Our start-up builds field robots for research groups. We need the first rovers in users' hands soon, and expect to build two a year. The product is a four-wheel outdoor rover on which every wheel is driven and steered by itself. It can drive in any direction without turning its body, and turn on the spot. Users test navigation software with it on paths, short grass and gravel, in dry weather.

One person drives it by gamepad, or sends it goals over a radio link. It must pass through an ordinary doorway. In the field the battery is changed without tools, and a damaged wheel comes off without opening the steering. A red stop button sits on top, and releasing it must not restart anything. It is a middle-priced research tool.

It carries the users' own sensors:
- a laser scanner, 76 mm across, with four M3 holes on 24 x 52 mm, which needs a clear view ahead and to both sides;
- a tracking camera, 108 x 25 x 13 mm, with two M3 holes 50 mm apart;
- a depth camera, 90 x 25 x 25 mm, with two M3 holes 45 mm apart;
- a directional radio, 140 mm across, with two M4 holes 20 mm apart.

| Target | Value |
|---|---|
| Mass without load | 45 kg at most |
| Load on top | 10 kg |
| Length over everything | 1,000 mm at most |
| Width, wheels at any angle | 750 mm at most |
| Height | 950 mm at most |
| Middle of radio above ground | 650 mm at least |
| Clearance under the body, between the wheels | 120 mm at least |
| Speed | 1.5 m/s at least |
| Slope | climb 10°; stay parked on it with power off |
| Stop from full speed, level, also if power fails | within 0.5 m |
| Running time | 2 h at a mean 250 W |
| Supply | 36 V, to suit users' chargers |

## Design

**What one wheel has to take**

I size at the limits: 45 kg of rover and 10 kg of load, 55 kg in all. On flat ground a wheel carries 55 x 9.81 / 4 = 135 N on average. On rough ground a stiff frame can rock onto two opposite wheels, so I design for 270 N. With a grip of 0.8, the side force at the ground is then 216 N.

On a 10° slope the rover pulls back with 55 x 9.81 x sin 10° = 94 N. Grass adds about 0.08 of the weight, 43 N. On a 100 mm wheel radius that makes 137 x 0.1 / 4 = 3.4 N·m a wheel.

Should the corners be sprung? Springs would keep four wheels down and soften kerbs, but each would have to guide a steered, driven wheel. At walking pace I leave them out and accept the 270 N.

**Driving a wheel that also steers**

One way is a motor above, with a shaft down the steering axis and bevel gears at the wheel. That is a special gear train at every corner, for eight corners a year. A hub motor needs none. A 36 V motor of 5 N·m rated and 12 N·m peak covers the 3.4 N·m, and at 190 rpm a 200 mm tyre runs at 190 / 60 x 0.628 = 1.99 m/s. I buy the wound stator, the magnet ring and a solid tyre, and turn the axle, rim and covers around them.

A fork with two legs would make wheel changes slower, so I check whether one leg is enough. It is milled from 6061-T6, 50 x 28 mm, with a pocket that leaves 6 mm walls. At the pocket's top the side force gives 216 x 0.172 = 37 N·m and the offset wheel load 270 x 0.060 = 16 N·m. On a section modulus of about 2,100 mm³ that is 25 MPa, or 50 MPa if the pocket's corners double it, against about 95 MPa in fatigue. One leg is plenty.

The axle is C45 steel, 17 mm in the fork and bored 9 mm for the lead. At the fork's face it sees 216 x 0.100 + 270 x 0.042 = 33 N·m, or 75 MPa. The steering axis passes through the middle of the tyre, so drive and rolling forces do not twist the steering.

**Steering under the scanner's view**

Sideways travel needs 90° of steering, and turning on the spot needs atan(246 / 230) = 47°. I allow ±100°, and a pin on the fork meets the bearing block just beyond that. Limited travel lets plain cables do the work of slip rings.

Twisting a loaded tyre on the spot takes about 0.8 x 270 N x 19 mm = 4 N·m. A worm gearmotor gives 5 N·m rated and 10 N·m peak at 180°/s, and holds its angle without power. An upright motor would be the obvious layout. But the gearbox top is at 339 mm, and the same 55 mm motor standing on it would reach 394 mm, through the scanner's plane at 377 mm. Lying down, it fits a box whose top is at 357 mm.

The side force puts 216 x 0.251 = 54 N·m on the shaft at the lower bearing. The gearmotor's 12 mm shaft would see 320 MPa. I therefore fit a separate 20 mm steel shaft, at 69 MPa, in two 6004 bearings 41 mm apart. The upper bearing takes 54 / 0.041 = 1.3 kN and the lower 1.5 kN, against a static rating of about 5 kN. The gearmotor only turns the shaft, through a 4 mm key.

The bearing block is milled, and bolts to the frame with four M5 screws. At these loads a lower screw sees about 1.0 kN, so its slot nut is 16 mm long. Two 6 mm dowels fix the block's place.

**Frame, tub and deck**

A welded frame would need a jig and would fix every position for good. For two rovers a year I saw 30 x 60 mm T-slot profile: 600 mm side rails and 300 mm end rails. Printed corner blocks join them, with 3.42 mm plates above and below.

The battery, main fuse and contactor sit in a sheet tub that hangs under the rails. Straight walls at the rails' inner faces, 165 mm from the centre line, would foul the wheels: turned sideways, a tyre reaches in to 142 mm at floor height. So the walls start at 108 mm and roll outward to the rails.

The pack is 36 V, 20 Ah. Its 60 cells stand ten by six on about 200 x 120 mm, inside a case of 260 x 130 x 72 mm. Drives, computer and controller sit on a tray above it, which lifts out through the deck. The 2.28 mm hatch sags about 2 mm under 100 N in its middle.

The radio stands on a 510 mm length of 20 x 20 mm profile, with its middle at 750 mm. It faces forward. Since the rover can drive any way without turning, it can keep the radio on its base station.

**Processes for two a year**

Nothing here pays for a mould or a casting pattern. Most sheet pieces are laser-cut from 5052 aluminium, and some are bent. Housings and sensor mounts are printed in ASA, which stands sunlight. Shafts, hubs, forks and bearing blocks are turned or milled.

**Stopping and standing still**

Friction brakes would add a mechanism at each wheel. Instead, relays short the hub motors whenever the stop circuit opens or power is lost. I estimate a drag of 3.6 N·m per rad/s for the four wheels, or 360 N per m/s. From 2 m/s, 55 kg then runs 55 x 2 / 360 = 0.31 m, but the tyres may slip at first.

Shorted motors slow a rover on a slope but cannot hold it. After a stop the wheels therefore turn to point at the rover's middle, where the worms hold them. The full 200° of travel takes 1.1 s, and the supply to the drives drops after 1.5 s. Only a separate reset button restores it.

**Cables, building and service**

Each corner is built on the bench, bolted to the rail and then closed with its outer plate. A grey cable loops from its box to a plug on the frame's corner. The hub's lead runs from the box to a socket under the rail. Only the stretch from there to a clip on the fork has to bend as the wheel steers.

The hub's plug is 12 mm across and passes through the fork's 17 mm bore. To remove a wheel, one unplugs it, frees the lead's clip, the axle nut and the set screw, and draws the wheel off; the steering stays shut. For a battery change one lifts a hook, takes off the door, unplugs the pack, undoes a thumb screw and removes the front stop.

**Check against the brief**

- Mass: to be tested by weighing. The estimate is 36 kg, but it may come nearer 41 kg, which leaves 45 - 41 = 4 kg for the four brakes still to be added.
- Load: met, 10 kg on the hatch: a strip 100 mm wide would carry it alone at 98 x 320 / 4 / 87 = 90 of 190 MPa. There are no tie-down points, so it is strapped round the frame, and a tall load blocks the scanner's rear view.
- Length: met, about 880 mm over the cable loops.
- Width: met, 2 x (230 + 100) = 660 mm with wheels sideways.
- Height and radio: met, 819 mm and 750 mm.
- Clearance: met, 146 mm under the floor's screw heads. The forks' feet, beside the wheels, are at 75 mm.
- Speed: met, 1.99 m/s.
- Slope: the climb is met at 3.4 of 5 N·m; rocked onto two wheels it briefly takes 6.8 of the 12 N·m peak. Parking with power off is missed: if power fails before the wheels have turned, nothing holds the rover. Once they have turned it rests on the worms, which is to be tested.
- Stop within 0.5 m: to be tested, because of tyre slip.
- Running time: to be tested. A new pack gives 36 x 20 / 250 = 2.88 h, and over 2 h it leaves 36 x 20 / 2 - 250 = 110 W to hold hub brakes open. One of 15 Ah would leave only 36 x 15 / 2 - 250 = 20 W, and fall short when old or cold. Worn to 80%, the 20 Ah pack leaves 36 x 16 / 2 - 250 = 38 W, which may be too little for four brakes, and cold takes more. Their holding power decides whether the pack must grow.
- Supply: 36 V as asked; whether the users' chargers suit the socket, at 42 V and 5 A, is a question for the buyer.
- Gamepad and goals: to be tested. The radio can carry both, but the driving software isn't in the model yet.
- Sensors, stop button, battery and wheel changes: provided for as asked; the stop and reset logic is to be tested.
- Two a year: met, with no tooling to pay for. Price: not costed. That and the first delivery need suppliers' quotes, and a ceiling and date from the buyer.

The weak spots are my own trade-offs. If all power fails on a 10° slope, the wheels cannot turn to park, and the loaded rover creeps at about 0.26 m/s. That could knock someone down, so before release all four hubs need the friction brakes I left out, of a kind that grips without power, tried on that slope. Since the stiff frame can rock onto two wheels, each has to hold at least 94 x 0.1 / 2 = 4.7 N·m. There is little room between windings and cover, so the hubs may have to grow outward. A brake also needs two leads, and the plugs on the way to the hub have one free pin each. Pressing the red button also turns the wheels under power for up to 1.1 s, and a hand may be caught there; before release it must cut the steering at once and leave the holding to the brakes. That takes a relay in the steering drives' 24 V supply, and has to wait for the brakes: without them the rover would creep on a slope after every stop. The model below has neither change yet. Without springs, 1 kN at an axle puts 4.7 kN on the lower steering bearing, close to its limit, so kerbs must be taken slowly, and the real blow has to be measured. There is no slip clutch in the steering: 10 / 0.1 = 100 N across the tyre's front edge already reaches the gearmotor's peak, so one must be added before release. Only 3 mm separates the tyre from the fork's crown, and a stone could jam there, so the fork needs a longer leg. The seams are open, so the rover stays out of the rain.

design.py (build123d, millimetres) builds the pieces and their assembly, and ends with product, the parts list, where each made piece names the folder of its shop programs. Its other words: bodies: what moves as one, the first standing still; joins: how the copies of a body hold; joints: a tree, each at 0 in the pose drawn; holds_by: the pair that keeps a setting, or hand, or load; rolls: how it runs on the floor; cables: drawn only; order: each copy with the way it comes from, and how far; show: about six seconds of the product at work; along: threaded on before the wire is fixed; carries: the load of its use; yearly: how many are made in a year; spec: the ratings, loads, sizes and flows of such a product; drives: what moves each axis; tools: tool points with their payload. Part 1 of 4:

FILE: design.py
"""Omni-Trak rover: four hub-motor wheels, each steered by its own module on a T-slot frame."""
import math

from build123d import *


# ---------------------------------------------------------------- layout and stock
STEER_X, STEER_Y = 246, 230  # steering axes from the middle
AXLE_Z = 100
STEER_RANGE = 100
CORNERS = {"front left": (1, 1), "front right": (1, -1), "rear left": (-1, 1), "rear right": (-1, -1)}
THIN, SHEET, HATCH_T, PLATE = 1.52, 1.9, 2.28, 3.42  # 16, 14, 13 and 10 gauge
BEND_R = 2
EDGE = 0.5  # lead-in chamfers
STRETCH = 0.97  # rubber rings are so much under their seats
CLEAR = {3: 3.4, 4: 4.5, 5: 5.5, 6: 6.6}  # clearance holes
PITCH = {3: 0.5, 4: 0.7, 5: 0.8, 6: 1, 8: 1.25}
SINK = {4: 9, 6: 13.5}  # countersinks for ISO 10642
CLINCH_D = {4: 5.4, 5: 6.4}  # holes for self-clinching nuts
INSERT_D, INSERT_L, INSERT_HOLE = 4, 5, 7.5  # M3 heat-set insert

# ---------------------------------------------------------------- frame
FRAME_X, FRAME_Y = 345, 195  # half length, half width
RAIL_W, RAIL_H, RAIL_Z = 30, 60, 258  # 30 x 60 profile, slot 8
RAIL_SLOT = dict(mouth=8, lip=2.1, wide=16.5, straight=5.3, deep=9)
RAIL_CORE, RAIL_WEB, RAIL_CORNER_HOLE, RAIL_CORNER_IN = 6.8, 2, 3.3, 3.5
RAIL_TOP, RAIL_MID = RAIL_Z + RAIL_H, RAIL_Z + RAIL_H / 2
SLOT_Z = (RAIL_MID - RAIL_W / 2, RAIL_MID + RAIL_W / 2)
SLOT_X, SLOT_Y = FRAME_X - RAIL_W / 2, FRAME_Y - RAIL_W / 2
CORNER, CORNER_R = 45, 35  # corner block
TONGUE_L, TONGUE_DEEP, PRINT_PLAY = 6, 6, 0.3
CORNER_SCREW, CORNER_PILOT = (-RAIL_W / 2, -RAIL_W / 2), (3.3, 11)  # a 4.2 tapping screw from below
SIDE_RAIL_L, END_RAIL_L = 2 * (FRAME_X - CORNER), 2 * (FRAME_Y - CORNER)
GUSSET = 132  # corner plates reach so far along each rail
GUSSET_SCREWS = (60, 117)  # from the frame's corner
UNDER_SCREWS = (*GUSSET_SCREWS, sum(GUSSET_SCREWS) / 2)  # the lower plates have a third between them
GUSSET_X, GUSSET_Y = FRAME_X - GUSSET, FRAME_Y - GUSSET
SEAM = 0.3  # each deck panel stands back by this
DECK_Z, SILL_Z = RAIL_TOP + PLATE, RAIL_Z - PLATE
SILL_W = 55  # strips under the rails
STRIP_SCREWS_X, END_SCREW_Y = (40, 175), 45
TUB_SCREWS_X = (60, 170)

HATCH_X, HATCH_Y, HATCH_DIAGONAL = 269, 168, 305  # on the cut corners x + y is the last; it lifts straight past the lidar
LEDGE = 8  # the hatch lies on so much of the deck
HATCH_PIN, HATCH_PIN_HOLE, HATCH_PIN_PRESS, HATCH_PLAY = (5, 8), 5.5, 0.08, 0.3  # a pin under each latch stands inside the deck's opening
PAYLOAD_X = -140  # the load lies behind the ports
PORT_D, PORT_CIRCLE, PORTS = 16, 62, 5
MEMBRANE_D, MEMBRANE_T, MEMBRANE_SLIT = 96, 1.5, (15, 0.4)  # slit rubber under the ports
PORT_LEADS = {1: 3, 2: 4, 3: 5, 4: 4}  # port: its lead's diameter
LATCH_IN = 101  # latch screw from both sides of the frame
LATCH_T, LATCH_NOSE, LATCH_TAIL, LATCH_NOSE_W, LATCH_TAIL_W = 3, 34, 16, 46, 15
LATCH_PAD_R, LATCH_RAMP = 22.5, 0.8  # the pad rubs on the deck
LATCH_Z = HATCH_T + 0.2  # room for the hatch's coat
LATCH_POST, LATCH_CAP = (7.1, 10), (5.3, 15, 1)  # the screw is tightened home on this post, over a wide washer
WAVE, WAVE_FREE = (8.4, 15, 0.4), 1.6  # spring washer on the latch: 50 N, so that it takes 6 N at the nose to turn it
WAVE_FITTED = LATCH_POST[1] - PLATE - LATCH_Z - LATCH_T
STOP_BUTTON_X, STOP_STROKE, PANEL_HOLE = 227, 4, 22.3  # 22 mm panel hole, IEC 60947

SOCKET_IN, SOCKET_Z, SOCKET_DROOP = 16, 292, 28  # loop socket, on the corner's diagonal
SOCKET_FLANGE, SOCKET_FLANGE_T, SOCKET_HOLES, SOCKET_D, SOCKET_REAR = 28, 3, 22, 20, 14
PLUG_L, SOCKET_RUN_OUT = 55, 4  # the socket's seat runs out of the block at the top
WAY_L, WAY_W, WAY_Z = 44, 16, (290, 315)  # cable way through the corner block: it runs on past the floor of the socket's bore

# ---------------------------------------------------------------- tub
TUB_X, TUB_Y, TUB_Z, TUB_RIM_Y = 298.5, 108, 148, 193
TUB_ROLL, TUB_ROLL_R, TUB_KNEE_R, TUB_SHOULDER = 58, 102, 3, 8
LIP_W, LIP_H, RELIEF = 120, 25, 2  # end lips of the floor
LIP_HOLE_Z, LIP_SCREW_Y = 163, 45
TAB_Y, TAB_W, TAB_H, WALL_PLAY = 30, 20, 7, 0.8  # the end walls' tabs stand in the end sills
RIB_X, RIB_ANGLES = 265, (5, 14, 23)  # screws in the rolled walls, by their angle up the roll
GUIDE_X, GUIDE_ANGLES = (-8, 8), (9.5, 25.5)  # on the right side only
WALL_BOSS, WALL_DEEP, WALL_END, GUIDE_WAY, WALL_PILOT = 10, 11, 3, (6.5, 9), (2.3, 9.5)  # ribs and lead guide inside the walls
HOOK_PIVOT_Y, HOOK_STUD_Y, HOOK_W, HOOK_BOSS, HOOK_EYE, HOOK_SWING = 15, -20, 8, 13, 14, 344
HOOK_TAIL, HOOK_TAIL_W, HOOK_TAIL_DROOP = 20, 5, 30
BUSH_D, BUSH_L, BUSH_TIP, BUSH_TAPER, BUSH_PLAY = 10, 10, 7, 4, 0.3  # the hook's pivot carries the door in the floor's lip
PIVOT_D, PIVOT_L, PIVOT_HOLE, PIVOT_THREAD, PIVOT_CAP = 6, 4, 6.2, 8.5, (4.3, 9, 0.8)
HOOK_WAVE, HOOK_WAVE_FREE = (6.4, 12, 0.4), 1.25  # spring washer on the hook: 45 N, so that it takes 3.5 N at the eye to lift it
STUD_D, STUD_HEAD, DOOR_HOLE = 5, 8, 10
STUD_THREAD, STUD_COLLAR, STUD_NECK, STUD_TOP, STUD_SLOT = 8, 1.3, 2, 6.3, (1.2, 1.2)
SERVICE_Y, SERVICE_Z, CHARGE_HOLE = 45, 205, 16.2  # main switch, reset button and charge socket
FLOOR_Z = TUB_Z + THIN
BATTERY, BATTERY_X, BATTERY_Z = (260, 130, 72), 105, TUB_Z + LIP_H + 0.5  # it slides out over the lip
BATTERY_PLUG, BATTERY_PLUG_AT = (21, 11, 22), (-35, 52)  # XT90, on the face behind the door
PULL_LOOP, PULL_LOOP_AT, WEBBING = (28, 50, 20), (22, 52), 1.5
RUNNER_ENDS, RUNNER_W, RUNNER_FOOT, RUNNER_H = (-65, 292), 80, 18, BATTERY_Z - FLOOR_Z
RUNNER_SCREWS_X, RUNNER_SCREW_Y, RUNNER_WINDOWS, RUNNER_WINDOW, RUNNER_PITCH = (-35, 260), 52, 3, (70, 50), 82
STRAP_W, STRAP_FOOT, STRAP_SCREW_Y, STRAPS_X = 25, 20, 80, (20, 150)
PAD, PAD_FITTED = (20, 120, 3), 2.7  # felt under each strap
STRAP_H = RUNNER_H + BATTERY[2] + PAD_FITTED
ANGLE_W, ANGLE_H, ANGLE_FOOT, ANGLE_SCREW = 76, 25, 36, 22  # a stop at each end of the pack
BUFFER, BUFFER_FITTED, BUFFER_Z = (15, 70, 3), 2, 15  # foam on each stop
TRAY_X, TRAY_Y, TRAY_DIAGONAL, TRAY_LIP, TRAY_LIP_W = 205, 158, 292, 12, 160  # it lifts out through the deck
TRAY_SCREW = (120, 150)
TRAY_TOP = RAIL_Z + SHEET
TRAY_PORT, TRAY_PORT_D, TRAY_WEB = (-62, -58), 25, 10
# Bought units: size, spacing of the two M4 holes in the base along x, places. None lies under the hatch's ports
UNITS = {
    "Hub drive": ((140, 50, 26), 120, [(165, 0, 90), (-165, 0, -90)]),
    "Brake relays": ((76, 36, 28), 62, [(112, -8, 90), (-112, -8, -90)]),
    "Steering drive": ((74, 52, 18), 60, [(95, -112, 0), (-95, -112, 0)]),
    "Converter 24 V": ((74, 74, 30), 60, [(0, -112, 0)]),
    "Computer": ((110, 110, 34), 90, [(-80, 89, 0)]),
    "Fuse block": ((80, 44, 26), 66, [(66, -8, -90)]),
    "Network injector": ((64, 30, 22), 50, [(-70, -6, 90)]),
}
FLOOR_UNITS = {
    "Contactor": ((60, 40, 45), 46, [(-165, -40, 0)]),
    "Main fuse": ((70, 30, 25), 54, [(215, -86, 180)]),
    "Live fuse": ((50, 20, 18), 38, [(-170, 12, 0)]),
    "Charge fuse": ((50, 20, 18), 38, [(-228, 68, 0)]),
    "Converter 12 V": ((64, 54, 22), 50, [(-108, 45, 180)]),
}
UNIT_THREAD = 8
BOARD_T = 1.6
CONTROLLER, CONTROLLER_HOLES, CONTROLLER_AT = (110, 80), (100, 70), (82, 102)

# ---------------------------------------------------------------- steering module
# About the steering axis: x toward the rover's end, y outboard, z from the ground.
MODULE_W = 70
MODULE_IN, MODULE_OUT, MODULE_LOW = -116, 82, 47
MODULE_TOP, MODULE_STEP, MODULE_BOTTOM = 357, 293, 253
MODULE_R, MODULE_CHAMFER = 4, 12
MODULE_WALL, MODULE_END_WALL = 3.5, 7
BODY_Y = MODULE_W / 2 - SHEET
BOSS_D, BOSS_L = 9, 9
OUTER_SCREWS = {(71, 312): (1, 0), (-82, 347): (0, 1), (-57, 303): (0, -1)}  # place: way to its wall
INNER_SCREWS = {(73, 340): (1, 0), (-83, 343): (0, 1), (-106, 339): (-1, 0)}
WINDOW, WINDOW_X, WINDOW_T, WINDOW_SEAT, WINDOW_LEDGE, WINDOW_PLAY = (130, 45), -5, 2, 1.5, 4, 0.5
END_SCREWS_Y, END_SCREWS_Z, END_SINK, END_SINK_D = 17, (308, 321), 4, 6.5
CABLE_Z, LOOP_D, LEAD_Z, LEAD_D = 339, 9, 345, 7  # the hub's lead has 3 x 1.5 and 5 x 0.14 mm2
LEAD_HOLE, LEAD_WALL, LEAD_FLANGE = 10, 1.5, (14, 2)  # grommet 10 x 7, sunk in the wall
JUNCTION, GRIP_Y, GRIP_Z, SENSOR_GRIP_Z, JUNCTION_LID = (24, 42, 49), 15, 343, 330, 4
JUNCTION_X, JUNCTION_Z = MODULE_OUT - MODULE_END_WALL, 300

BLOCK_X, BLOCK_OUT, BLOCK_TOP, NECK_Z = 36, 32, 309, 241
NECK_D, STOP_FACE_Y, NECK_FILLET = 52, 11, 4
MOUNT_X, MOUNT_SINK, MOUNT_SINK_D = 29, 9, 9.5
DOWEL, DOWEL_SEAT, DOWEL_HOLE = (6, 16), 9, 6.1  # two place each block on its rail, and take a kerb's moment
STEER_BEARING = (20, 42, 12)  # 6004
LOWER_BEARING_Z, UPPER_BEARING_Z, SHOULDER_D = 245, 286, 37
SEAT_TOP = UPPER_BEARING_Z + STEER_BEARING[2]
CLIP_GROOVE_D, CLIP_GROOVE_W, CLIP_T = 44.5, 1.85, 1.75  # DIN 472, 42
SPACER_D, SPACER_L = 41.9, UPPER_BEARING_Z - LOWER_BEARING_Z - STEER_BEARING[2]
GEARBOX, GEARBOX_END, GEARBOX_HOLES = (72, 60, 30), 26, (32, 52)
GEARBOX_SCREW_L, GEARBOX_THREAD, PILOT_D, PILOT_DEEP = 40, 12, 42, 8
GEARBOX_TOP = BLOCK_TOP + GEARBOX[2]
MOTOR_D, MOTOR_L = 38, 55
MOTOR_PLUG, MOTOR_PLUG_AT = (6, 10, 12), (23, 42)  # on the motor's outboard side
DRIVE_D, DRIVE_L, DRIVE_BACK, KEY_W, KEY_L = 12, 20, 3, 4, 16
ANGLE_MAGNET, MAGNET_CAP_D, CAP_SKIRT, CAP_FLOOR, CAP_POCKET = (6, 2.5), 15, 2.5, 2, (6.1, 2)
SENSOR_BOARD, SENSOR_HOLES, SENSOR_PLUG, SENSOR_POST_L = (44, 26), 34, (18, 8.2), 10

FLANGE_D, FLANGE_TOP, FLANGE_CIRCLE = 40, 240, 28
SPIGOT_D, SPIGOT_L, SLIP = 12, 5, 0.03
SHAFT_SHOULDER_D, SHAFT_TOP, SHAFT_BORE_L, DRIVE_LEAD_IN = 25, 307, 22, 12.6
KEYWAY_L, KEYWAY_R = 17, 7.8  # DIN 6885
RELIEF_D, RELIEF_W, RELIEF_Z = 18.6, 2, 295.5

# ---------------------------------------------------------------- fork
FORK_W, FORK_TIP, LEG_IN, LEG_OUT = 50, 33, -70, -42
CROWN_Z, CROWN_TOP, KNEE_R, ARCH_R = 203, 221, 20, 25
LEG_POCKET, LEG_POCKET_Z, LEG_POCKET_DEEP, LEG_POCKET_R = (38, 52), 146, 22, 8
PIN_D, PIN_L, PIN_R, PIN_SEAT, PIN_PRESS = 8, 45, 32, 15, 0.03  # the stop lies just past the steering range
AXLE_WASHER = (17, 30, 3)  # ISO 7089 M16, one on each side of the leg
CLIP_REACH, CLIP_Z, CLIP_TILT, CLIP_THREAD = 11.5, 180, 45, 10  # the lead's clip leans toward its loop
BAND_T, CLIP_W, CLIP_H, CLIP_BEND = 1.2, 10, 2.6, 1  # nylon P-clips
INLINE_D, INLINE_SOCKET_L, INLINE_PLUG_L, INLINE_NOSE = 12, 28, 20, (9, 10)  # the hub's plug passes through the fork and the axle's nut
INLINE_X, INLINE_REACH = 200, 14  # its socket is clipped under the rail

# ---------------------------------------------------------------- hub wheel, about z, +z outboard
TYRE_R, TYRE_W, TYRE_SHOULDER_R, TREAD_DEEP, TREAD_W, TREADS = 100, 56, 88, 1.8, 1.8, 24
RIM_D, RIM_BORE, RIM_W, RIM_THREAD = 132, 115, 44, 10.5
RIM_SHOULDER_D, BAND_W, RIM_WELL = 112, 34, (121, 14)  # the magnets' band stops on the shoulder
COVER_D, COVER_EDGE_Z, COVER_FACE_D, COVER_FACE_Z, COVER_T = 142, 24.5, 104, 33, 3
HUB_BOSS_D, HUB_BOSS_TOP_D, HUB_BOSS_Z = 40, 35, 41
COVER_CIRCLE, COVER_SCREWS, COVER_SINK_D, COVER_SINK_Z = 123, 6, 7.94, 25
COVER_SPIGOT_Z, COVER_SPIGOT_T = 19, 2
HUB_BEARING_Z = COVER_FACE_Z - COVER_T
BEARING_PRESS = 0.02  # N7 seats, since the outer rings turn
INNER_BEARING, OUTER_BEARING, HUB_SEAL = (20, 32, 7), (15, 28, 7), (20, 27, 4)  # 6804, 6902
AXLE_END, AXLE_THREAD, AXLE_SEAT_D, AXLE_BORE = -84, 16, 17, 9
AXLE_RELIEF_D, AXLE_RELIEF_W, AXLE_SEAT_Z = 13.7, 3, -68
AXLE_FLAT, AXLE_FLAT_L = 7, 16  # set screw's flat, from the axis
AXLE_COLLAR_D, AXLE_PORT_Z, AXLE_PORT_D, AXLE_STEP_D = 24, -22, 8, 17.5
PORT_SLEEVE, PORT_SLEEVE_R = (7, 9), 5  # keeps the motor's leads off the port's edges
CARRIER_BORE, CARRIER_Z, CARRIER_LIP = 21, -8, 2
AXLE_PRESS, STATOR_PRESS, END_FLOAT, POTTING_L = 0.06, 0.09, 0.2, 12  # the carrier's seat on the axle is knurled
CARRIER_HOLES, CARRIER_HOLE_D, CARRIER_CIRCLE = 6, 13, 42
STATOR_D, STATOR_BORE, STATOR_W, SLOTS, TOOTH_W = 102, 62, 26, 27, 4.5
YOKE_R, TIP_R, COIL_Z = 36.5, 48.5, 19
AIR_GAP, MAGNETS, MAGNET = 0.5, 30, (3, 10, 30)
HALL_R, HALL_SPAN, HALL_PITCH, HALL_AT = (36, 53.5), 84, 32, 50.8
HALL_POST_R, HALL_POST_ANGLE, HALL_POST_L, HALL_EAR = 26, 30, 12, 9
STATOR_PIN, STATOR_PIN_OUT, STATOR_PIN_Z = (3, 8), 1.5, -4  # times the teeth to the Hall board

# ---------------------------------------------------------------- sensors and mast
LIDAR_X, LIDAR_Z, LIDAR_D, LIDAR_BASE_H, LIDAR_H, LIDAR_HOLES = 310, 350, 76, 18, 41, (24, 52)
STAND_W, STAND_REAR, STAND_TOP_D, STAND_TOP_T, STAND_WALL = 40, 288, 68, 3, 4
BRACKET_W, BRACKET_T, BRACKET_WEB, BRACKET_Z = 62, 13, 8, 264
BRACKET_SCREW_Y, BRACKET_PEAK, BRACKET_PEAK_Z, BRACKET_WINDOW = 20, 347, 339, (14, 10)
TRACKER, TRACKER_Z, TRACKER_HOLES = (108, 24.5, 12.5), 322.5, 50  # RealSense T265 mounting
DEPTH_CAMERA, DEPTH_CAMERA_Z, DEPTH_HOLES = (90, 25, 25), 276, 45  # RealSense D435 mounting
CAMERA_X, CAMERA_SINK = FRAME_X + BRACKET_T, 6
MAST_W, MAST_L, MAST_CORE, MAST_THREAD = 20, 510, 4.2, 16  # 20 x 20 profile, slot 6
MAST_SLOT = dict(mouth=6, lip=1.8, wide=11, straight=3.3, deep=6.1)
MAST_SINK_D = 9  # the screws' heads bear on the core
MAST_X, MAST_TOP = -FRAME_X - MAST_W / 2, RAIL_Z + MAST_L
RADIO_D, RADIO_FLAT, RADIO_L, RADIO_Z = 138, 62, 94, 750
HEAD_FRONT, HEAD_REAR, HEAD_W, HEAD_Z, HEAD_WALL = 23, -50, 36, (738, 792), 3  # radio mount, from the mast's axis
HEAD_CORE, HEAD_SCREWS, HEAD_CAP = -14, (10, 782), 6
WRAP_BORE, WRAP_PITCH, WRAP_L = 8, 10, 80  # round the three sensor leads

UP, DOWN = (Align.CENTER, Align.CENTER, Align.MIN), (Align.CENTER, Align.CENTER, Align.MAX)
X, Y, Z = Vector(1, 0, 0), Vector(0, 1, 0), Vector(0, 0, 1)


# ================================================================ helpers
def at(point, z=Z, x=None):
    """A place whose z axis points along z."""
    return Location(Plane(origin=point, x_dir=x, z_dir=z))


def sin(angle):
    return math.sin(math.radians(angle))


def cos(angle):
    return math.cos(math.radians(angle))


def circle_of(diameter, count, start=0):
    return [(diameter / 2 * cos(start + 360 * k / count), diameter / 2 * sin(start + 360 * k / count)) for k in range(count)]


def four(x, y):
    return [(a * x, b * y) for a in (1, -1) for b in (1, -1)]


def octagon(x, y, diagonal, radius=3):
    half = [(x, diagonal - x), (diagonal - y, y), (y - diagonal, y), (-x, diagonal - x)]
    return [(side * a, side * b, radius) for side in (1, -1) for a, b in half]


def outline(points, plane=Plane.XY):
    """A sketch through points (x, y) or (x, y, corner radius)."""
    area = sum(a[0] * b[1] - b[0] * a[1] for a, b in zip(points, points[1:] + points[:1]))
    with BuildSketch(plane) as sketch:
        Polygon(*[p[:2] for p in (points if area > 0 else points[::-1])], align=None)
        for x, y, radius in (p for p in points if len(p) == 3):
            fillet(sketch.vertices().sort_by_distance((x, y, 0))[0], radius)
    return sketch.sketch


def holes(places, diameter, depth):
    """Plain holes that run against each place's z."""
    with Locations(*places):
        Cylinder(diameter / 2, depth, align=DOWN, mode=Mode.SUBTRACT)


def sinks(places, diameter, hole):
    """90 degree countersinks, which also serve as lead-ins."""
    with Locations(*places):
        Cone(hole / 2, diameter / 2, (diameter - hole) / 2, align=DOWN, mode=Mode.SUBTRACT)


def tapped(places, size, depth):
    """Blind threads, drilled three pitches deeper."""
    holes(places, size, depth)
    holes(places, round(size - PITCH[size], 1), depth + 3 * PITCH[size])


def on(points, z):
    return [(x, y, z) for x, y in points]


def folded(steps, thickness, plane):
    """Section of a bent sheet from its middle outward, mirrored: flats (a length) and bends (angle, inside radius)."""
    point, way, lower, upper = Vector(0, 0), Vector(1, 0), [], []
    for step in steps:
        left = Z.cross(way)
        if isinstance(step, tuple):
            angle, radius = step
            axis = Axis(point + left * (radius + thickness if angle > 0 else -radius), Z)
            for edges, start in ((lower, point), (upper, point + left * thickness)):
                edges.append(Edge.make_three_point_arc(*(axis.position + (start - axis.position).rotate(Axis.Z, angle * k / 2) for k in range(3))))
            point, way = lower[-1] @ 1, way.rotate(Axis.Z, angle)
        else:
            lower.append(Edge.make_line(point, point + way * step))
            upper.append(Edge.make_line(point + left * thickness, point + left * thickness + way * step))
            point += way * step
    half = Face(Wire([*lower, Edge.make_line(point, upper[-1] @ 1), *upper, Edge.make_line((0, thickness), (0, 0))]))
    with BuildSketch(plane) as sketch:
        add(half)
        mirror(about=Plane.YZ)
    return sketch.sketch


def slot_points(mouth, lip, wide, straight, deep):
    """A T-slot as (along the face, into the face)."""
    half = [(mouth / 2, 0), (mouth / 2, lip), (wide / 2, lip), (wide / 2, straight), (wide / 2 - deep + straight, deep)]
    return [(-a, b) for a, b in half] + half[::-1]


def profile_points(width, cells, slot):
    """Outline of a T-slot profile of square cells stacked along y."""
    points = []
    for quarter in range(4):
        along, out = (cells, 1) if quarter % 2 else (1, cells)
        side = [(-along * width / 2, -out * width / 2, width / 15)]
        for cell in range(along):
            side += [((cell - (along - 1) / 2) * width + a, b - out * width / 2) for a, b in slot_points(**slot)]
        c, s = round(cos(90 * quarter)), round(sin(90 * quarter))
        points += [(p[0] * c - p[1] * s, p[0] * s + p[1] * c, *p[2:]) for p in side]
    return points


# ================================================================ frame
RAIL_OUTLINE = profile_points(RAIL_W, 2, RAIL_SLOT)
RAIL_VOID = [(x * a, y * b) for a, b, way in ((1, 1, 1), (-1, 1, -1), (-1, -1, 1), (1, -1, -1))
             for x, y in [(RAIL_W / 2 - RAIL_WEB, 4.8), (8.8, 4.8), (4.2, 9.4)][::way]]
MAST_OUTLINE = profile_points(MAST_W, 1, MAST_SLOT)


def rail(length):
    with BuildPart() as part:
        with BuildSketch():
            add(outline(RAIL_OUTLINE))
            add(outline(RAIL_VOID), mode=Mode.SUBTRACT)
            with GridLocations(0, RAIL_W, 1, 2):
                Circle(RAIL_CORE / 2, mode=Mode.SUBTRACT)
            with Locations(*four(RAIL_W / 2 - RAIL_CORNER_IN, RAIL_H / 2 - RAIL_CORNER_IN)):
                Circle(RAIL_CORNER_HOLE / 2, mode=Mode.SUBTRACT)
        extrude(amount=length / 2, both=True)
    return part.part


RAIL_DOWELS = [(RAIL_W / 2, 0, a * STEER_X + b * MOUNT_X) for a in (1, -1) for b in (1, -1)]


def make_side_rail():
    with BuildPart() as part:
        add(rail(SIDE_RAIL_L))
        holes([at(p, X) for p in RAIL_DOWELS], DOWEL_HOLE, RAIL_WEB + 1)
    return part.part


def make_end_rail():
    return rail(END_RAIL_L)


# Corner pieces are drawn from the frame's corner, with the frame toward -x and -y.
SOCKET_WAY = Vector(cos(SOCKET_DROOP) * cos(45), cos(SOCKET_DROOP) * sin(45), -sin(SOCKET_DROOP))
SOCKET_SEAT = at((-SOCKET_IN, -SOCKET_IN, SOCKET_Z), SOCKET_WAY, (-1, 1, 0))
SOCKET_SCREWS = four(SOCKET_HOLES / 2, SOCKET_HOLES / 2)
DECK_CORNER_SCREWS, GUSSET_HOLES = ([p for d in screws for p in ((-d, -RAIL_W / 2), (-RAIL_W / 2, -d))] for screws in (GUSSET_SCREWS, UNDER_SCREWS))
OPENING = HATCH_DIAGONAL - LEDGE


def make_corner_block():
    with BuildPart() as block:
        extrude(outline([(0, 0, CORNER_R), (-CORNER, 0), (-CORNER, -RAIL_W), (-RAIL_W, -CORNER), (0, -CORNER)], Plane.XY.offset(RAIL_Z)), RAIL_H - PRINT_PLAY)
        for z in SLOT_Z:  # tongues in the rails' outer slots
            with Locations(Location((-CORNER - TONGUE_L / 2, -TONGUE_DEEP / 2, z)), Location((-TONGUE_DEEP / 2, -CORNER - TONGUE_L / 2, z), (0, 0, 90))):
                Box(TONGUE_L, TONGUE_DEEP, RAIL_SLOT["mouth"] - 2 * PRINT_PLAY)
        with Locations(SOCKET_SEAT * Pos(0, SOCKET_RUN_OUT / 2)):
            Box(SOCKET_FLANGE + 1, SOCKET_FLANGE + 1 + SOCKET_RUN_OUT, CORNER, align=UP, mode=Mode.SUBTRACT)
        holes([SOCKET_SEAT], SOCKET_D + 0.6, SOCKET_REAR + 2)
        holes([SOCKET_SEAT * Pos(*p) for p in SOCKET_SCREWS], 2.3, 8)  # pilots for 2.9 tapping screws
        holes([at((*CORNER_SCREW, RAIL_Z), -Z)], *CORNER_PILOT)
        with Locations(Location((-CORNER + 8, -CORNER + 8, WAY_Z[0]), (0, 0, 45))):
            Box(WAY_L, WAY_W, WAY_Z[1] - WAY_Z[0], align=UP, mode=Mode.SUBTRACT)
    return block.part


def make_deck_corner():
    inner = FRAME_X + FRAME_Y - OPENING - GUSSET
    with BuildPart() as plate:
        extrude(outline([(0, 0, CORNER_R), (-GUSSET, 0), (-GUSSET, -inner), (-inner, -GUSSET), (0, -GUSSET)]), PLATE)
        holes(on(DECK_CORNER_SCREWS, PLATE), CLEAR[4], PLATE)
        sinks(on(DECK_CORNER_SCREWS, PLATE), SINK[4], CLEAR[4])
        holes([(-LATCH_IN, -LATCH_IN, PLATE)], LATCH_POST[0], PLATE)  # the latch's post
    return plate.part


STRIP_SCREWS = [(x, SLOT_Y) for x in STRIP_SCREWS_X]
END_SCREWS = [(SLOT_X, END_SCREW_Y), (SLOT_X, -END_SCREW_Y)]


def deck_strip(hand):
    end, inner = GUSSET_X - SEAM, HATCH_Y - LEDGE
    with BuildPart() as strip:
        extrude(outline([(SEAM, FRAME_Y), (SEAM, inner), (OPENING - inner, inner), (end, OPENING - end), (end, FRAME_Y)]), PLATE)
        holes(on(STRIP_SCREWS, PLATE), CLEAR[4], PLATE)
        sinks(on(STRIP_SCREWS, PLATE), SINK[4], CLEAR[4])
        if hand < 0:
            mirror(about=Plane.YZ, mode=Mode.REPLACE)
    return strip.part


def make_deck_strip_a():
    return deck_strip(1)


def make_deck_strip_b():
    return deck_strip(-1)


def make_deck_end():
    side, inner = GUSSET_Y - SEAM, HATCH_X - LEDGE
    half = [(FRAME_X, side), (OPENING - side, side), (inner, OPENING - inner)]
    with BuildPart() as panel:
        extrude(outline(half + [(x, -y) for x, y in half[::-1]]), PLATE)
        holes(on(END_SCREWS, PLATE), CLEAR[4], PLATE)
        sinks(on(END_SCREWS, PLATE), SINK[4], CLEAR[4])
    return panel.part


def make_corner_gusset():
    with BuildPart() as plate:
        extrude(outline([(0, 0, CORNER_R), (-GUSSET, 0), (-GUSSET, -SILL_W), (-SILL_W, -GUSSET), (0, -GUSSET)]), PLATE)
        holes(on(GUSSET_HOLES, PLATE), CLEAR[5], PLATE)
        holes(on([CORNER_SCREW], PLATE), CLEAR[4], PLATE)
    return plate.part


SILL_SCREWS = [(a * x, SLOT_Y) for a in (1, -1) for x in TUB_SCREWS_X]
SILL_NUTS = [(a * TRAY_SCREW[0], TRAY_SCREW[1]) for a in (1, -1)]


def make_side_sill():
    with BuildPart() as sill:
        with BuildSketch():
            with Locations((0, FRAME_Y - SILL_W / 2)):
                RectangleRounded(2 * (GUSSET_X - SEAM), SILL_W, 2)
        extrude(amount=PLATE)
        holes(on(SILL_SCREWS, PLATE), CLEAR[5], PLATE)
        holes([(a * INLINE_X, SLOT_Y, PLATE) for a in (1, -1)], CLEAR[4], PLATE)
        holes(on(SILL_NUTS, PLATE), CLINCH_D[4], PLATE)  # the tray's nuts
    return sill.part


def make_end_sill():
    with BuildPart() as sill:
        with BuildSketch():
            with Locations((FRAME_X - SILL_W / 2, 0)):
                RectangleRounded(SILL_W, 2 * (GUSSET_Y - SEAM), 2)
            with Locations(*[(TUB_X + THIN - PLATE / 2 + WALL_PLAY, a * TAB_Y) for a in (1, -1)]):
                Rectangle(PLATE, TAB_W + 2 * WALL_PLAY, mode=Mode.SUBTRACT)  # the end wall's tabs rock in these
        extrude(amount=PLATE)
        holes(on(END_SCREWS, PLATE), CLEAR[5], PLATE)
    return sill.part


PORT_PLACES = circle_of(PORT_CIRCLE, PORTS, 180)
HATCH_PIN_IN = LATCH_IN + (FRAME_X + FRAME_Y - 2 * LATCH_IN - OPENING) / 2 + (HATCH_PIN[0] / 2 + HATCH_PLAY) * cos(45)
HATCH_PINS = four(FRAME_X - HATCH_PIN_IN, FRAME_Y - HATCH_PIN_IN)


def make_hatch():
    with BuildPart() as hatch:
        extrude(outline(octagon(HATCH_X, HATCH_Y, HATCH_DIAGONAL)), HATCH_T)
        holes(on(PORT_PLACES, HATCH_T), PORT_D, HATCH_T)
        holes([(STOP_BUTTON_X, 0, HATCH_T)], PANEL_HOLE, HATCH_T)
        holes(on(HATCH_PINS, HATCH_T), HATCH_PIN_HOLE, HATCH_T)
    return hatch.part


def make_port_membrane():
    with BuildPart() as membrane:
        with BuildSketch():
            Circle(MEMBRANE_D / 2)
            for k, diameter in PORT_LEADS.items():
                with Locations(PORT_PLACES[k]):
                    Circle(diameter / 2, mode=Mode.SUBTRACT)
                    Rectangle(*MEMBRANE_SLIT, mode=Mode.SUBTRACT)  # the plug is pushed through here
        extrude(amount=MEMBRANE_T)
    return membrane.part


def make_hatch_latch():
    plan = [(LATCH_TAIL, LATCH_TAIL_W / 2, 2), (-LATCH_NOSE, LATCH_NOSE_W / 2, 2), (-LATCH_NOSE, -LATCH_NOSE_W / 2, 2), (LATCH_TAIL, -LATCH_TAIL_W / 2, 2)]
    with BuildPart() as latch:
        extrude(outline(plan, Plane.XY.offset(LATCH_Z)), LATCH_T)
        chamfer(latch.edges().group_by(Axis.Z)[0], LATCH_RAMP)  # rides up on the hatch
        with BuildSketch():
            add(outline(plan))
            Circle(LATCH_PAD_R, mode=Mode.INTERSECT)
        extrude(amount=LATCH_Z + LATCH_T)
        holes([(0, 0, LATCH_Z + LATCH_T)], LATCH_POST[0] + PRINT_PLAY, LATCH_Z + LATCH_T)
    return latch.part


# ================================================================ tub
TUB_RISE = SILL_Z - THIN - TUB_Z - BEND_R - THIN - TUB_ROLL_R * sin(TUB_ROLL) - TUB_SHOULDER * cos(TUB_ROLL) - TUB_KNEE_R * (1 - sin(TUB_ROLL))
TUB_KNEE_Y = TUB_Y + TUB_ROLL_R * (1 - cos(TUB_ROLL)) + TUB_SHOULDER * sin(TUB_ROLL) + TUB_KNEE_R * cos(TUB_ROLL)
TUB_FOLDS = [TUB_Y - BEND_R - THIN, (90, BEND_R), TUB_RISE, (-TUB_ROLL, TUB_ROLL_R), TUB_SHOULDER, (TUB_ROLL - 90, TUB_KNEE_R), TUB_RIM_Y - TUB_KNEE_Y]
LIP_FOLDS = [TUB_X - BEND_R - THIN, (90, BEND_R), LIP_H - BEND_R - THIN]
RIM_SCREWS = [p for x in (*TUB_SCREWS_X, *(FRAME_X - d for d in UNDER_SCREWS)) for p in four(x, SLOT_Y)]
INLINE_SCREWS = four(INLINE_X, SLOT_Y)
STRAP_SCREWS = [(x, a * STRAP_SCREW_Y) for x in STRAPS_X for a in (1, -1)]
RUNNER_SCREWS = [(x, a * RUNNER_SCREW_Y) for x in RUNNER_SCREWS_X for a in (1, -1)]
FRONT_LIP_HOLES = {HOOK_STUD_Y: CLEAR[4], HOOK_PIVOT_Y: BUSH_D + 2 * BUSH_PLAY}
REAR_LIP_HOLES = {LIP_SCREW_Y: CLINCH_D[4], -LIP_SCREW_Y: CLINCH_D[4]}
ROLL_Y, ROLL_Z, WALL_INSIDE_R = TUB_Y + TUB_ROLL_R, TUB_Z + BEND_R + THIN + TUB_RISE, TUB_ROLL_R + THIN  # about the left roll's axis
RIB_SCREWS = [(x, side, angle) for x, side in four(RIB_X, 1) for angle in RIB_ANGLES]
GUIDE_SCREWS = [(x, -1, angle) for x in GUIDE_X for angle in GUIDE_ANGLES]


def on_wall(x, side, angle, radius=TUB_ROLL_R):
    """A place so far up the roll of the left (1) or right (-1) wall, with z pointing out of the tub."""
    return at((x, side * (ROLL_Y - radius * cos(angle)), ROLL_Z + radius * sin(angle)), (0, side * cos(angle), -sin(angle)), X)


def middle(values):
    return (values[0] + values[-1]) / 2


def unit_screws(units):
    return [(x + a * span / 2 * cos(turn), y + a * span / 2 * sin(turn)) for _, span, places in units.values() for x, y, turn in places for a in (1, -1)]


def lipped(folds, thickness, width):
    """Turns both ends of the sheet in hand into lips of this width, with a relief on each side."""
    with Locations((folds[0] - RELIEF, 0, 0), Location((RELIEF - folds[0], 0, 0), (0, 0, 180))):
        Box(10 * thickness, width + 2 * RELIEF, 2 * thickness, align=(Align.MIN, Align.CENTER, Align.CENTER), mode=Mode.SUBTRACT)
    extrude(folded(folds, thickness, Plane.XZ), width / 2, both=True)


def make_tub():
    with BuildPart() as tub:
        extrude(folded(TUB_FOLDS, THIN, Plane.YZ), TUB_X, both=True)
        lipped(LIP_FOLDS, THIN, LIP_W)
        holes(on(RIM_SCREWS, SILL_Z - TUB_Z), CLEAR[5], THIN)
        holes(on(INLINE_SCREWS, SILL_Z - TUB_Z), CLEAR[4], THIN)
        holes(on(STRAP_SCREWS + RUNNER_SCREWS + unit_screws(FLOOR_UNITS), THIN), CLEAR[4], THIN)
        holes([Pos(0, 0, -TUB_Z) * on_wall(*p, TUB_ROLL_R - 1) for p in RIB_SCREWS + GUIDE_SCREWS], CLEAR[3], THIN + 2)
        for end, lip_holes in ((1, FRONT_LIP_HOLES), (-1, REAR_LIP_HOLES)):
            for y, diameter in lip_holes.items():
                holes([at((end * TUB_X, y, LIP_HOLE_Z - TUB_Z), X * end)], diameter, THIN)
    return tub.part


def sector(deep, angle):
    """A band that lies inside a rolled wall and spans this angle; the wall's inner face passes through the origin."""
    with BuildSketch(Plane.YZ) as band:
        with Locations((0, WALL_INSIDE_R)):
            Circle(WALL_INSIDE_R + deep)
            Circle(WALL_INSIDE_R, mode=Mode.SUBTRACT)
            add(outline([(0, 0), *[(2 * WALL_INSIDE_R * sin(a * angle / 2), -2 * WALL_INSIDE_R * cos(angle / 2)) for a in (1, -1)]]), mode=Mode.INTERSECT)
    return band.sketch


def wall_block(places, angles):
    with BuildPart() as block:
        extrude(sector(WALL_DEEP, angles[-1] - angles[0] + 2 * WALL_END), places[-1] + WALL_BOSS / 2, both=True)
        pilots = [Pos(x, 0, WALL_INSIDE_R) * Rot(angle - middle(angles), 0, 0) * Pos(0, 0, 0.1 - WALL_INSIDE_R) for x in places for angle in angles]
        holes(pilots, *WALL_PILOT)  # for 2.9 tapping screws
    return block.part


def make_wall_rib():  # keeps the roll's curve at the tub's open ends
    return wall_block([0], RIB_ANGLES)


def make_lead_guide():  # holds the pack's two leads to the wall, clear of the pack
    with BuildPart() as guide:
        add(wall_block(GUIDE_X, GUIDE_ANGLES))
        extrude(sector(*GUIDE_WAY), GUIDE_X[-1] + WALL_BOSS, both=True, mode=Mode.SUBTRACT)
    return guide.part


def end_wall(openings):
    """Closes the tub's section: x across the rover, y from the ground."""
    roll_y = ROLL_Y - TUB_ROLL_R * cos(TUB_ROLL)
    with BuildPart() as wall:
        with BuildSketch():
            with BuildLine():
                Line((0, TUB_Z), (TUB_FOLDS[0], TUB_Z))
                heel = JernArc((TUB_FOLDS[0], TUB_Z), (1, 0), BEND_R + THIN, 90)
                Line(heel @ 1, (TUB_Y, ROLL_Z))
                flare = JernArc((TUB_Y, ROLL_Z), (0, 1), TUB_ROLL_R, -TUB_ROLL)
                Polyline(flare @ 1, (roll_y, SILL_Z - WALL_PLAY), (0, SILL_Z - WALL_PLAY), (0, TUB_Z))
            make_face()
            with Locations((TAB_Y, SILL_Z)):
                RectangleRounded(TAB_W, 2 * TAB_H, 1)
            mirror(about=Plane.YZ)
        extrude(amount=THIN)
        for (y, z), diameter in openings.items():
            holes([(y, z, THIN)], diameter, THIN)
    return wall.part


def make_battery_door():
    return end_wall({(HOOK_STUD_Y, LIP_HOLE_Z): DOOR_HOLE, (HOOK_PIVOT_Y, LIP_HOLE_Z): PIVOT_HOLE})


def make_service_panel():
    return end_wall({**{(y, LIP_HOLE_Z): CLEAR[4] for y in REAR_LIP_HOLES}, (SERVICE_Y, SERVICE_Z): PANEL_HOLE, **{(y, SERVICE_Z): CHARGE_HOLE for y in (0, -SERVICE_Y)}})


def make_door_hook():
    reach = HOOK_STUD_Y - HOOK_PIVOT_Y
    with BuildPart() as hook:
        with BuildSketch():
            Circle(HOOK_BOSS / 2)
            with PolarLocations(HOOK_TAIL / 2, 1, -HOOK_TAIL_DROOP):
                SlotCenterToCenter(HOOK_TAIL, HOOK_TAIL_W)  # for the thumb
            with Locations((reach / 2, HOOK_W / 4)):
                Rectangle(-reach, HOOK_W / 2)
            with Locations((reach, 0)):
                Circle(HOOK_EYE / 2)
            with Locations((reach, -HOOK_EYE / 4 - 0.6)):
                SlotCenterToCenter(HOOK_EYE / 2, STUD_D + 1.4, rotation=90, mode=Mode.SUBTRACT)  # drops over the stud's neck
            Circle(PIVOT_HOLE / 2, mode=Mode.SUBTRACT)
        extrude(amount=THIN)
    return hook.part


BUSH_OUTSIDE = [(BUSH_TIP / 2, -BUSH_L), (BUSH_D / 2, BUSH_TAPER - BUSH_L), (BUSH_D / 2, 0), (PIVOT_D / 2, 0), (PIVOT_D / 2, PIVOT_L - 0.3), (PIVOT_D / 2 - 0.3, PIVOT_L)]


def make_hook_bush():
    """Door, hook and spring washer sit on its spigot. Its nose carries the door until the door is clear of the stud's neck."""
    with BuildPart() as bush:
        revolve(lathe_section(BUSH_OUTSIDE), Axis.Z)
        tapped([(0, 0, PIVOT_L)], 4, PIVOT_THREAD)
        with Locations((0, 0, -BUSH_L)):
            Box(BUSH_D, *STUD_SLOT, align=UP, mode=Mode.SUBTRACT)  # holds it while the screw is tightened
    return bush.part


STUD_OUTSIDE = [(1.5, -STUD_THREAD), (2, EDGE - STUD_THREAD), (2, 0), (STUD_HEAD / 2, 0), (STUD_HEAD / 2, STUD_TOP - EDGE), (STUD_HEAD / 2 - EDGE, STUD_TOP)]
STUD_RELIEF = (3, 1.3)


def make_hook_stud():
    """It passes freely through the door, and the hook lies in its neck."""
    with BuildPart() as stud:
        revolve(lathe_section(STUD_OUTSIDE), Axis.Z)
        groove(STUD_D, STUD_COLLAR, STUD_NECK)
        groove(STUD_RELIEF[0], -STUD_RELIEF[1], STUD_RELIEF[1])  # ends the M4 thread
        with Locations((0, 0, STUD_TOP)):
            Box(STUD_HEAD, *STUD_SLOT, align=DOWN, mode=Mode.SUBTRACT)
    return stud.part


def hat(width, height, foot):
    return [width / 2 - BEND_R, (-90, BEND_R), height - 2 * BEND_R - THIN, (90, BEND_R), foot]


STRAP_FOLDS, RUNNER_FOLDS = hat(BATTERY[1] + 2, STRAP_H, STRAP_FOOT), hat(RUNNER_W - 2 * THIN, RUNNER_H - THIN, RUNNER_FOOT)
ANGLE_X = BATTERY[0] / 2 + BUFFER_FITTED
ANGLE_NUTS = [(BATTERY_X + a * (ANGLE_X + ANGLE_SCREW), 0) for a in (1, -1)]


def make_battery_strap():
    with BuildPart() as strap:
        extrude(folded(STRAP_FOLDS, THIN, Plane.YZ), STRAP_W / 2, both=True)
        holes([(0, a * STRAP_SCREW_Y, THIN - STRAP_H) for a in (1, -1)], CLINCH_D[4], THIN)
    return strap.part


def runner_windows():
    with BuildSketch() as windows:
        with Locations((BATTERY_X, 0)), GridLocations(RUNNER_PITCH, 0, RUNNER_WINDOWS, 1):
            RectangleRounded(*RUNNER_WINDOW, 8)
    return windows.sketch


def make_battery_runner():
    rear, front = RUNNER_ENDS
    with BuildPart() as runner:
        extrude(folded(RUNNER_FOLDS, THIN, Plane.YZ.offset(rear)), front - rear, X)
        extrude(runner_windows(), THIN, mode=Mode.SUBTRACT)
        holes(on(ANGLE_NUTS, THIN), CLINCH_D[5], THIN)
        holes(on(RUNNER_SCREWS, 2 * THIN - RUNNER_H), CLINCH_D[4], THIN)
    return runner.part


def make_battery_stop():
    """Its face on x = 0, its foot away from the pack"""
    with BuildPart() as stop:
        extrude(outline([(0, ANGLE_H), (0, 0, BEND_R + SHEET), (ANGLE_FOOT, 0), (ANGLE_FOOT, SHEET), (SHEET, SHEET, BEND_R), (SHEET, ANGLE_H)], Plane.XZ), ANGLE_W / 2, both=True)
        holes([(ANGLE_SCREW, 0, SHEET)], CLEAR[5], SHEET)
    return stop.part


TRAY_FOLDS = [TRAY_X - BEND_R - SHEET, (90, BEND_R), TRAY_LIP]
CONTROLLER_POSTS = [(CONTROLLER_AT[0] + x, CONTROLLER_AT[1] + y) for x, y in four(CONTROLLER_HOLES[0] / 2, CONTROLLER_HOLES[1] / 2)]

def make_electronics_tray():
    with BuildPart() as tray:
        extrude(outline(octagon(TRAY_X, TRAY_Y, TRAY_DIAGONAL)), SHEET)
        lipped(TRAY_FOLDS, SHEET, TRAY_LIP_W)
        holes(on(four(*TRAY_SCREW) + unit_screws(UNITS), SHEET), CLEAR[4], SHEET)
        holes(on(CONTROLLER_POSTS, SHEET), CLEAR[3], SHEET)
        holes(on([TRAY_PORT], SHEET), TRAY_PORT_D, SHEET)
        with BuildSketch():  # a window under each unit
            for (_, width, _), span, places in UNITS.values():
                with Locations(*[Location((x, y), turn) for x, y, turn in places]):
                    RectangleRounded(span - 2 * TRAY_WEB, width - 2 * TRAY_WEB, 4)
            with Locations(CONTROLLER_AT):
                RectangleRounded(*[span - 2 * TRAY_WEB for span in CONTROLLER_HOLES], 4)
        extrude(amount=SHEET, mode=Mode.SUBTRACT)
    return tray.part


def board(size, screws):
    with BuildPart() as pcb:
        with BuildSketch():
            RectangleRounded(*size, 2)
        extrude(amount=BOARD_T)
        holes(on(screws, BOARD_T), 3.2, BOARD_T)
    return pcb.part


def make_controller_board():
    return board(CONTROLLER, four(CONTROLLER_HOLES[0] / 2, CONTROLLER_HOLES[1] / 2))


# ================================================================ steering module
SENSOR_POSTS = [(SENSOR_HOLES / 2, 0), (-SENSOR_HOLES / 2, 0)]
GEARBOX_SCREWS = four(GEARBOX_HOLES[0] / 2, GEARBOX_HOLES[1] / 2)
MOUNT_SCREWS = [(a * MOUNT_X, z) for a in (1, -1) for z in SLOT_Z]
DOWELS = [(a * MOUNT_X, RAIL_MID) for a in (1, -1)]
JUNCTION_SCREWS = [(a * END_SCREWS_Y, z) for a in (1, -1) for z in END_SCREWS_Z]


def module_outline(wall=0, end_wall=0):
    """The module from the side, or the room inside its walls."""
    left, right, low = MODULE_IN + wall, MODULE_OUT - end_wall, MODULE_LOW - wall
    top, step, bottom = MODULE_TOP - wall, MODULE_STEP + wall, MODULE_BOTTOM + wall
    bevel, radius = MODULE_CHAMFER - wall / 2, max(MODULE_R - wall, 1)
    return [(left, top, radius), (left, step + bevel, radius), (left + bevel, step, radius), (-low, step), (-low, bottom, 1),
            (low, bottom, 1), (low, step), (right, step, radius), (right, top, radius)]


def module_body(hand):
    side = Plane.XZ
    with BuildPart() as body:
        extrude(outline(module_outline(), side), BODY_Y, both=True)
        extrude(outline(module_outline(MODULE_WALL, MODULE_END_WALL), side), BODY_Y, both=True, mode=Mode.SUBTRACT)
        with Locations((0, 0, MODULE_BOTTOM)):
            Box(2 * (BLOCK_X + PRINT_PLAY), MODULE_W, MODULE_WALL, align=UP, mode=Mode.SUBTRACT)  # the bearing block passes here
        for way, screws in ((1, OUTER_SCREWS), (-1, INNER_SCREWS)):
            with BuildSketch(side.offset(-way * BODY_Y)):
                for (x, z), (dx, dz) in screws.items():
                    with Locations((x + dx * BOSS_D / 2, z + dz * BOSS_D / 2)):
                        SlotCenterToCenter(BOSS_D, BOSS_D, rotation=90 * dz)
                add(outline(module_outline()), mode=Mode.INTERSECT)
            extrude(amount=way * BOSS_L)
            holes([at((x, way * BODY_Y, z), Y * way) for x, z in screws], INSERT_D, INSERT_HOLE)
        for size, depth in (([s + 2 * WINDOW_PLAY for s in WINDOW], WINDOW_SEAT), ([s - 2 * WINDOW_LEDGE for s in WINDOW], MODULE_WALL)):
            with BuildSketch(Plane.XY.offset(MODULE_TOP)):
                with Locations((WINDOW_X, 0)):
                    RectangleRounded(*size, 1)
            extrude(amount=-depth, mode=Mode.SUBTRACT)
        end_screws = [at((MODULE_OUT, y, z), X) for y, z in JUNCTION_SCREWS]
        holes(end_screws, CLEAR[3], MODULE_END_WALL)
        holes(end_screws, END_SINK_D, END_SINK)
        holes([at((MODULE_OUT, 0, CABLE_Z), X)], LOOP_D + 1, MODULE_END_WALL)
        holes([at((MODULE_IN, 0, LEAD_Z), -X)], LEAD_HOLE, MODULE_WALL)
        holes([at((MODULE_IN, 0, LEAD_Z), -X)], LEAD_FLANGE[0] + 2 * PRINT_PLAY, MODULE_WALL - LEAD_WALL)
        if hand < 0:
            mirror(about=Plane.YZ, mode=Mode.REPLACE)
    return body.part


def make_module_body_a():
    return module_body(1)


def make_module_body_b():
    return module_body(-1)


def make_outer_plate():
    with BuildPart() as plate:
        extrude(outline(module_outline()), SHEET)
        holes(on(OUTER_SCREWS, SHEET), CLEAR[3], SHEET)
    return plate.part


def make_inner_plate():
    with BuildPart() as plate:
        extrude(outline(module_outline()), SHEET)
        holes(on(INNER_SCREWS, SHEET), CLEAR[3], SHEET)
        holes(on(MOUNT_SCREWS, SHEET), CLEAR[5], SHEET)
        holes(on(DOWELS, SHEET), CLEAR[DOWEL[0]], SHEET)
    return plate.part


def make_module_window():
    with BuildPart() as window:
        with BuildSketch():
            RectangleRounded(*WINDOW, 1)
        extrude(amount=WINDOW_T)
    return window.part


def neck_outline():
    """A round neck, and a bar on the outboard side whose face stops the fork's pin."""
    with BuildSketch() as neck:
        Circle(NECK_D / 2)
        with Locations((0, (STOP_FACE_Y + BLOCK_OUT) / 2)):
            Rectangle(2 * BLOCK_X, BLOCK_OUT - STOP_FACE_Y)
        fillet([v for v in neck.vertices() if abs(v.Y - STOP_FACE_Y) < 0.01 and abs(v.X) < BLOCK_X - 1], NECK_FILLET)
    return neck.sketch


def make_bearing_block():
    under = lambda x, y, z: at((x, y, z), -Z)
    with BuildPart() as block:
        with Locations((0, (BLOCK_OUT - BODY_Y) / 2, MODULE_BOTTOM)):
            Box(2 * BLOCK_X, BLOCK_OUT + BODY_Y, BLOCK_TOP - MODULE_BOTTOM, align=UP)
        extrude(Pos(0, 0, NECK_Z) * neck_outline(), MODULE_BOTTOM - NECK_Z)
        holes([under(0, 0, NECK_Z)], SHOULDER_D, BLOCK_TOP - NECK_Z)
        holes([under(0, 0, NECK_Z)], STEER_BEARING[1], SEAT_TOP - NECK_Z)
        sinks([under(0, 0, NECK_Z)], STEER_BEARING[1] + 2 * EDGE, STEER_BEARING[1])
        holes([(0, 0, LOWER_BEARING_Z)], CLIP_GROOVE_D, CLIP_GROOVE_W)
        holes([(0, 0, BLOCK_TOP)], PILOT_D, PILOT_DEEP)  # centres the gearbox, and takes the lock nut's socket
        sinks([(0, 0, BLOCK_TOP)], PILOT_D + 2 * EDGE, PILOT_D)
        tapped(on(GEARBOX_SCREWS, BLOCK_TOP), 4, GEARBOX_THREAD)
        mounts = [at((x, BLOCK_OUT, z), Y) for x, z in MOUNT_SCREWS]
        holes(mounts, CLEAR[5], BLOCK_OUT + BODY_Y)
        holes(mounts, MOUNT_SINK_D, MOUNT_SINK)
        holes([at((x, -BODY_Y, z), -Y) for x, z in DOWELS], DOWEL[0] - PIN_PRESS, DOWEL_SEAT)
    return block.part


def ring_points(bore, outside, low, high, edge=EDGE):
    """Half section of a ring with broken edges: its outside, then its inside, both from low to high."""
    return ([(outside / 2 - edge, low), (outside / 2, low + edge), (outside / 2, high - edge), (outside / 2 - edge, high)],
            [(bore / 2 + edge, low), (bore / 2, low + edge), (bore / 2, high - edge), (bore / 2 + edge, high)])


def lathe_section(outside, inside=None):
    inside = inside or [(0, outside[0][1]), (0, outside[-1][1])]
    return outline(outside + inside[::-1], Plane.XZ)


def groove(diameter, low, width):
    """A groove in the shaft in hand."""
    revolve(outline([(diameter / 2, low), (diameter, low), (diameter, low + width), (diameter / 2, low + width)], Plane.XZ), Axis.Z, mode=Mode.SUBTRACT)


SPACER_SECTION = ring_points(SHOULDER_D, SPACER_D, 0, SPACER_L, 0.3)


def make_bearing_spacer():
    with BuildPart() as spacer:
        revolve(lathe_section(*SPACER_SECTION), Axis.Z)
    return spacer.part


SLEEVE_SECTION = ring_points(STEER_BEARING[0] + 0.1, SHAFT_SHOULDER_D, 0, SPACER_L, 0.3)


def make_shaft_sleeve():  # the lock nut clamps both inner rings through it
    with BuildPart() as sleeve:
        revolve(lathe_section(*SLEEVE_SECTION), Axis.Z)
    return sleeve.part


def stepped(*steps):
    """Outside of a shaft from (diameter, from z, to z), with a chamfer on each outer corner."""
    points = []
    for k, (diameter, low, high) in enumerate(steps):
        r = diameter / 2
        points += [(r - EDGE, low), (r, low + EDGE)] if k == 0 or steps[k - 1][0] < diameter - 2.5 * EDGE else [(r, low)]
        points += [(r, high - EDGE), (r - EDGE, high)] if k == len(steps) - 1 or steps[k + 1][0] < diameter - 2.5 * EDGE else [(r, high)]
    return points


SHAFT_OUTSIDE = stepped((SPIGOT_D - SLIP, CROWN_TOP - SPIGOT_L, CROWN_TOP), (FLANGE_D, CROWN_TOP, FLANGE_TOP),
                        (SHAFT_SHOULDER_D, FLANGE_TOP, LOWER_BEARING_Z), (STEER_BEARING[0], LOWER_BEARING_Z, SHAFT_TOP))
FLANGE_SCREWS = circle_of(FLANGE_CIRCLE, 4, 45)


def make_steering_shaft():
    with BuildPart() as shaft:
        revolve(lathe_section(SHAFT_OUTSIDE), Axis.Z)
        groove(RELIEF_D, RELIEF_Z, RELIEF_W)  # ends the M20 x 1 thread
        holes([(0, 0, SHAFT_TOP)], DRIVE_D, SHAFT_BORE_L)
        sinks([(0, 0, SHAFT_TOP)], DRIVE_LEAD_IN, DRIVE_D)
        with Locations((KEYWAY_R / 2, 0, SHAFT_TOP)):
            Box(KEYWAY_R, KEY_W, KEYWAY_L, align=DOWN, mode=Mode.SUBTRACT)  # takes the gearmotor's key
        holes([at((x, y, CROWN_TOP), -Z) for x, y in FLANGE_SCREWS], 6, FLANGE_TOP - CROWN_TOP)  # M6
    return shaft.part


CAP_TOP = CAP_FLOOR + CAP_POCKET[1]
CAP_OUTSIDE = stepped((MAGNET_CAP_D, -CAP_SKIRT, CAP_TOP))


def make_magnet_cap():  # centres the magnet on the shaft's end, at z = 0, and keeps it off the steel
    with BuildPart() as cap:
        revolve(lathe_section(CAP_OUTSIDE), Axis.Z)
        holes([(0, 0, 0)], DRIVE_D, CAP_SKIRT)
        holes([(0, 0, CAP_TOP)], *CAP_POCKET)
    return cap.part


def make_angle_board():
    return board(SENSOR_BOARD, SENSOR_POSTS)


# ================================================================ fork and wheel
FORK_FOOT = AXLE_Z - FORK_W / 2
FORK_OUTLINE = [(LEG_IN, FORK_FOOT), (LEG_OUT, FORK_FOOT), (LEG_OUT, CROWN_Z, ARCH_R), (FORK_TIP, CROWN_Z, 2), (FORK_TIP, CROWN_TOP, 2), (LEG_IN, CROWN_TOP, KNEE_R)]
LEG_MID = (LEG_IN + LEG_OUT) / 2
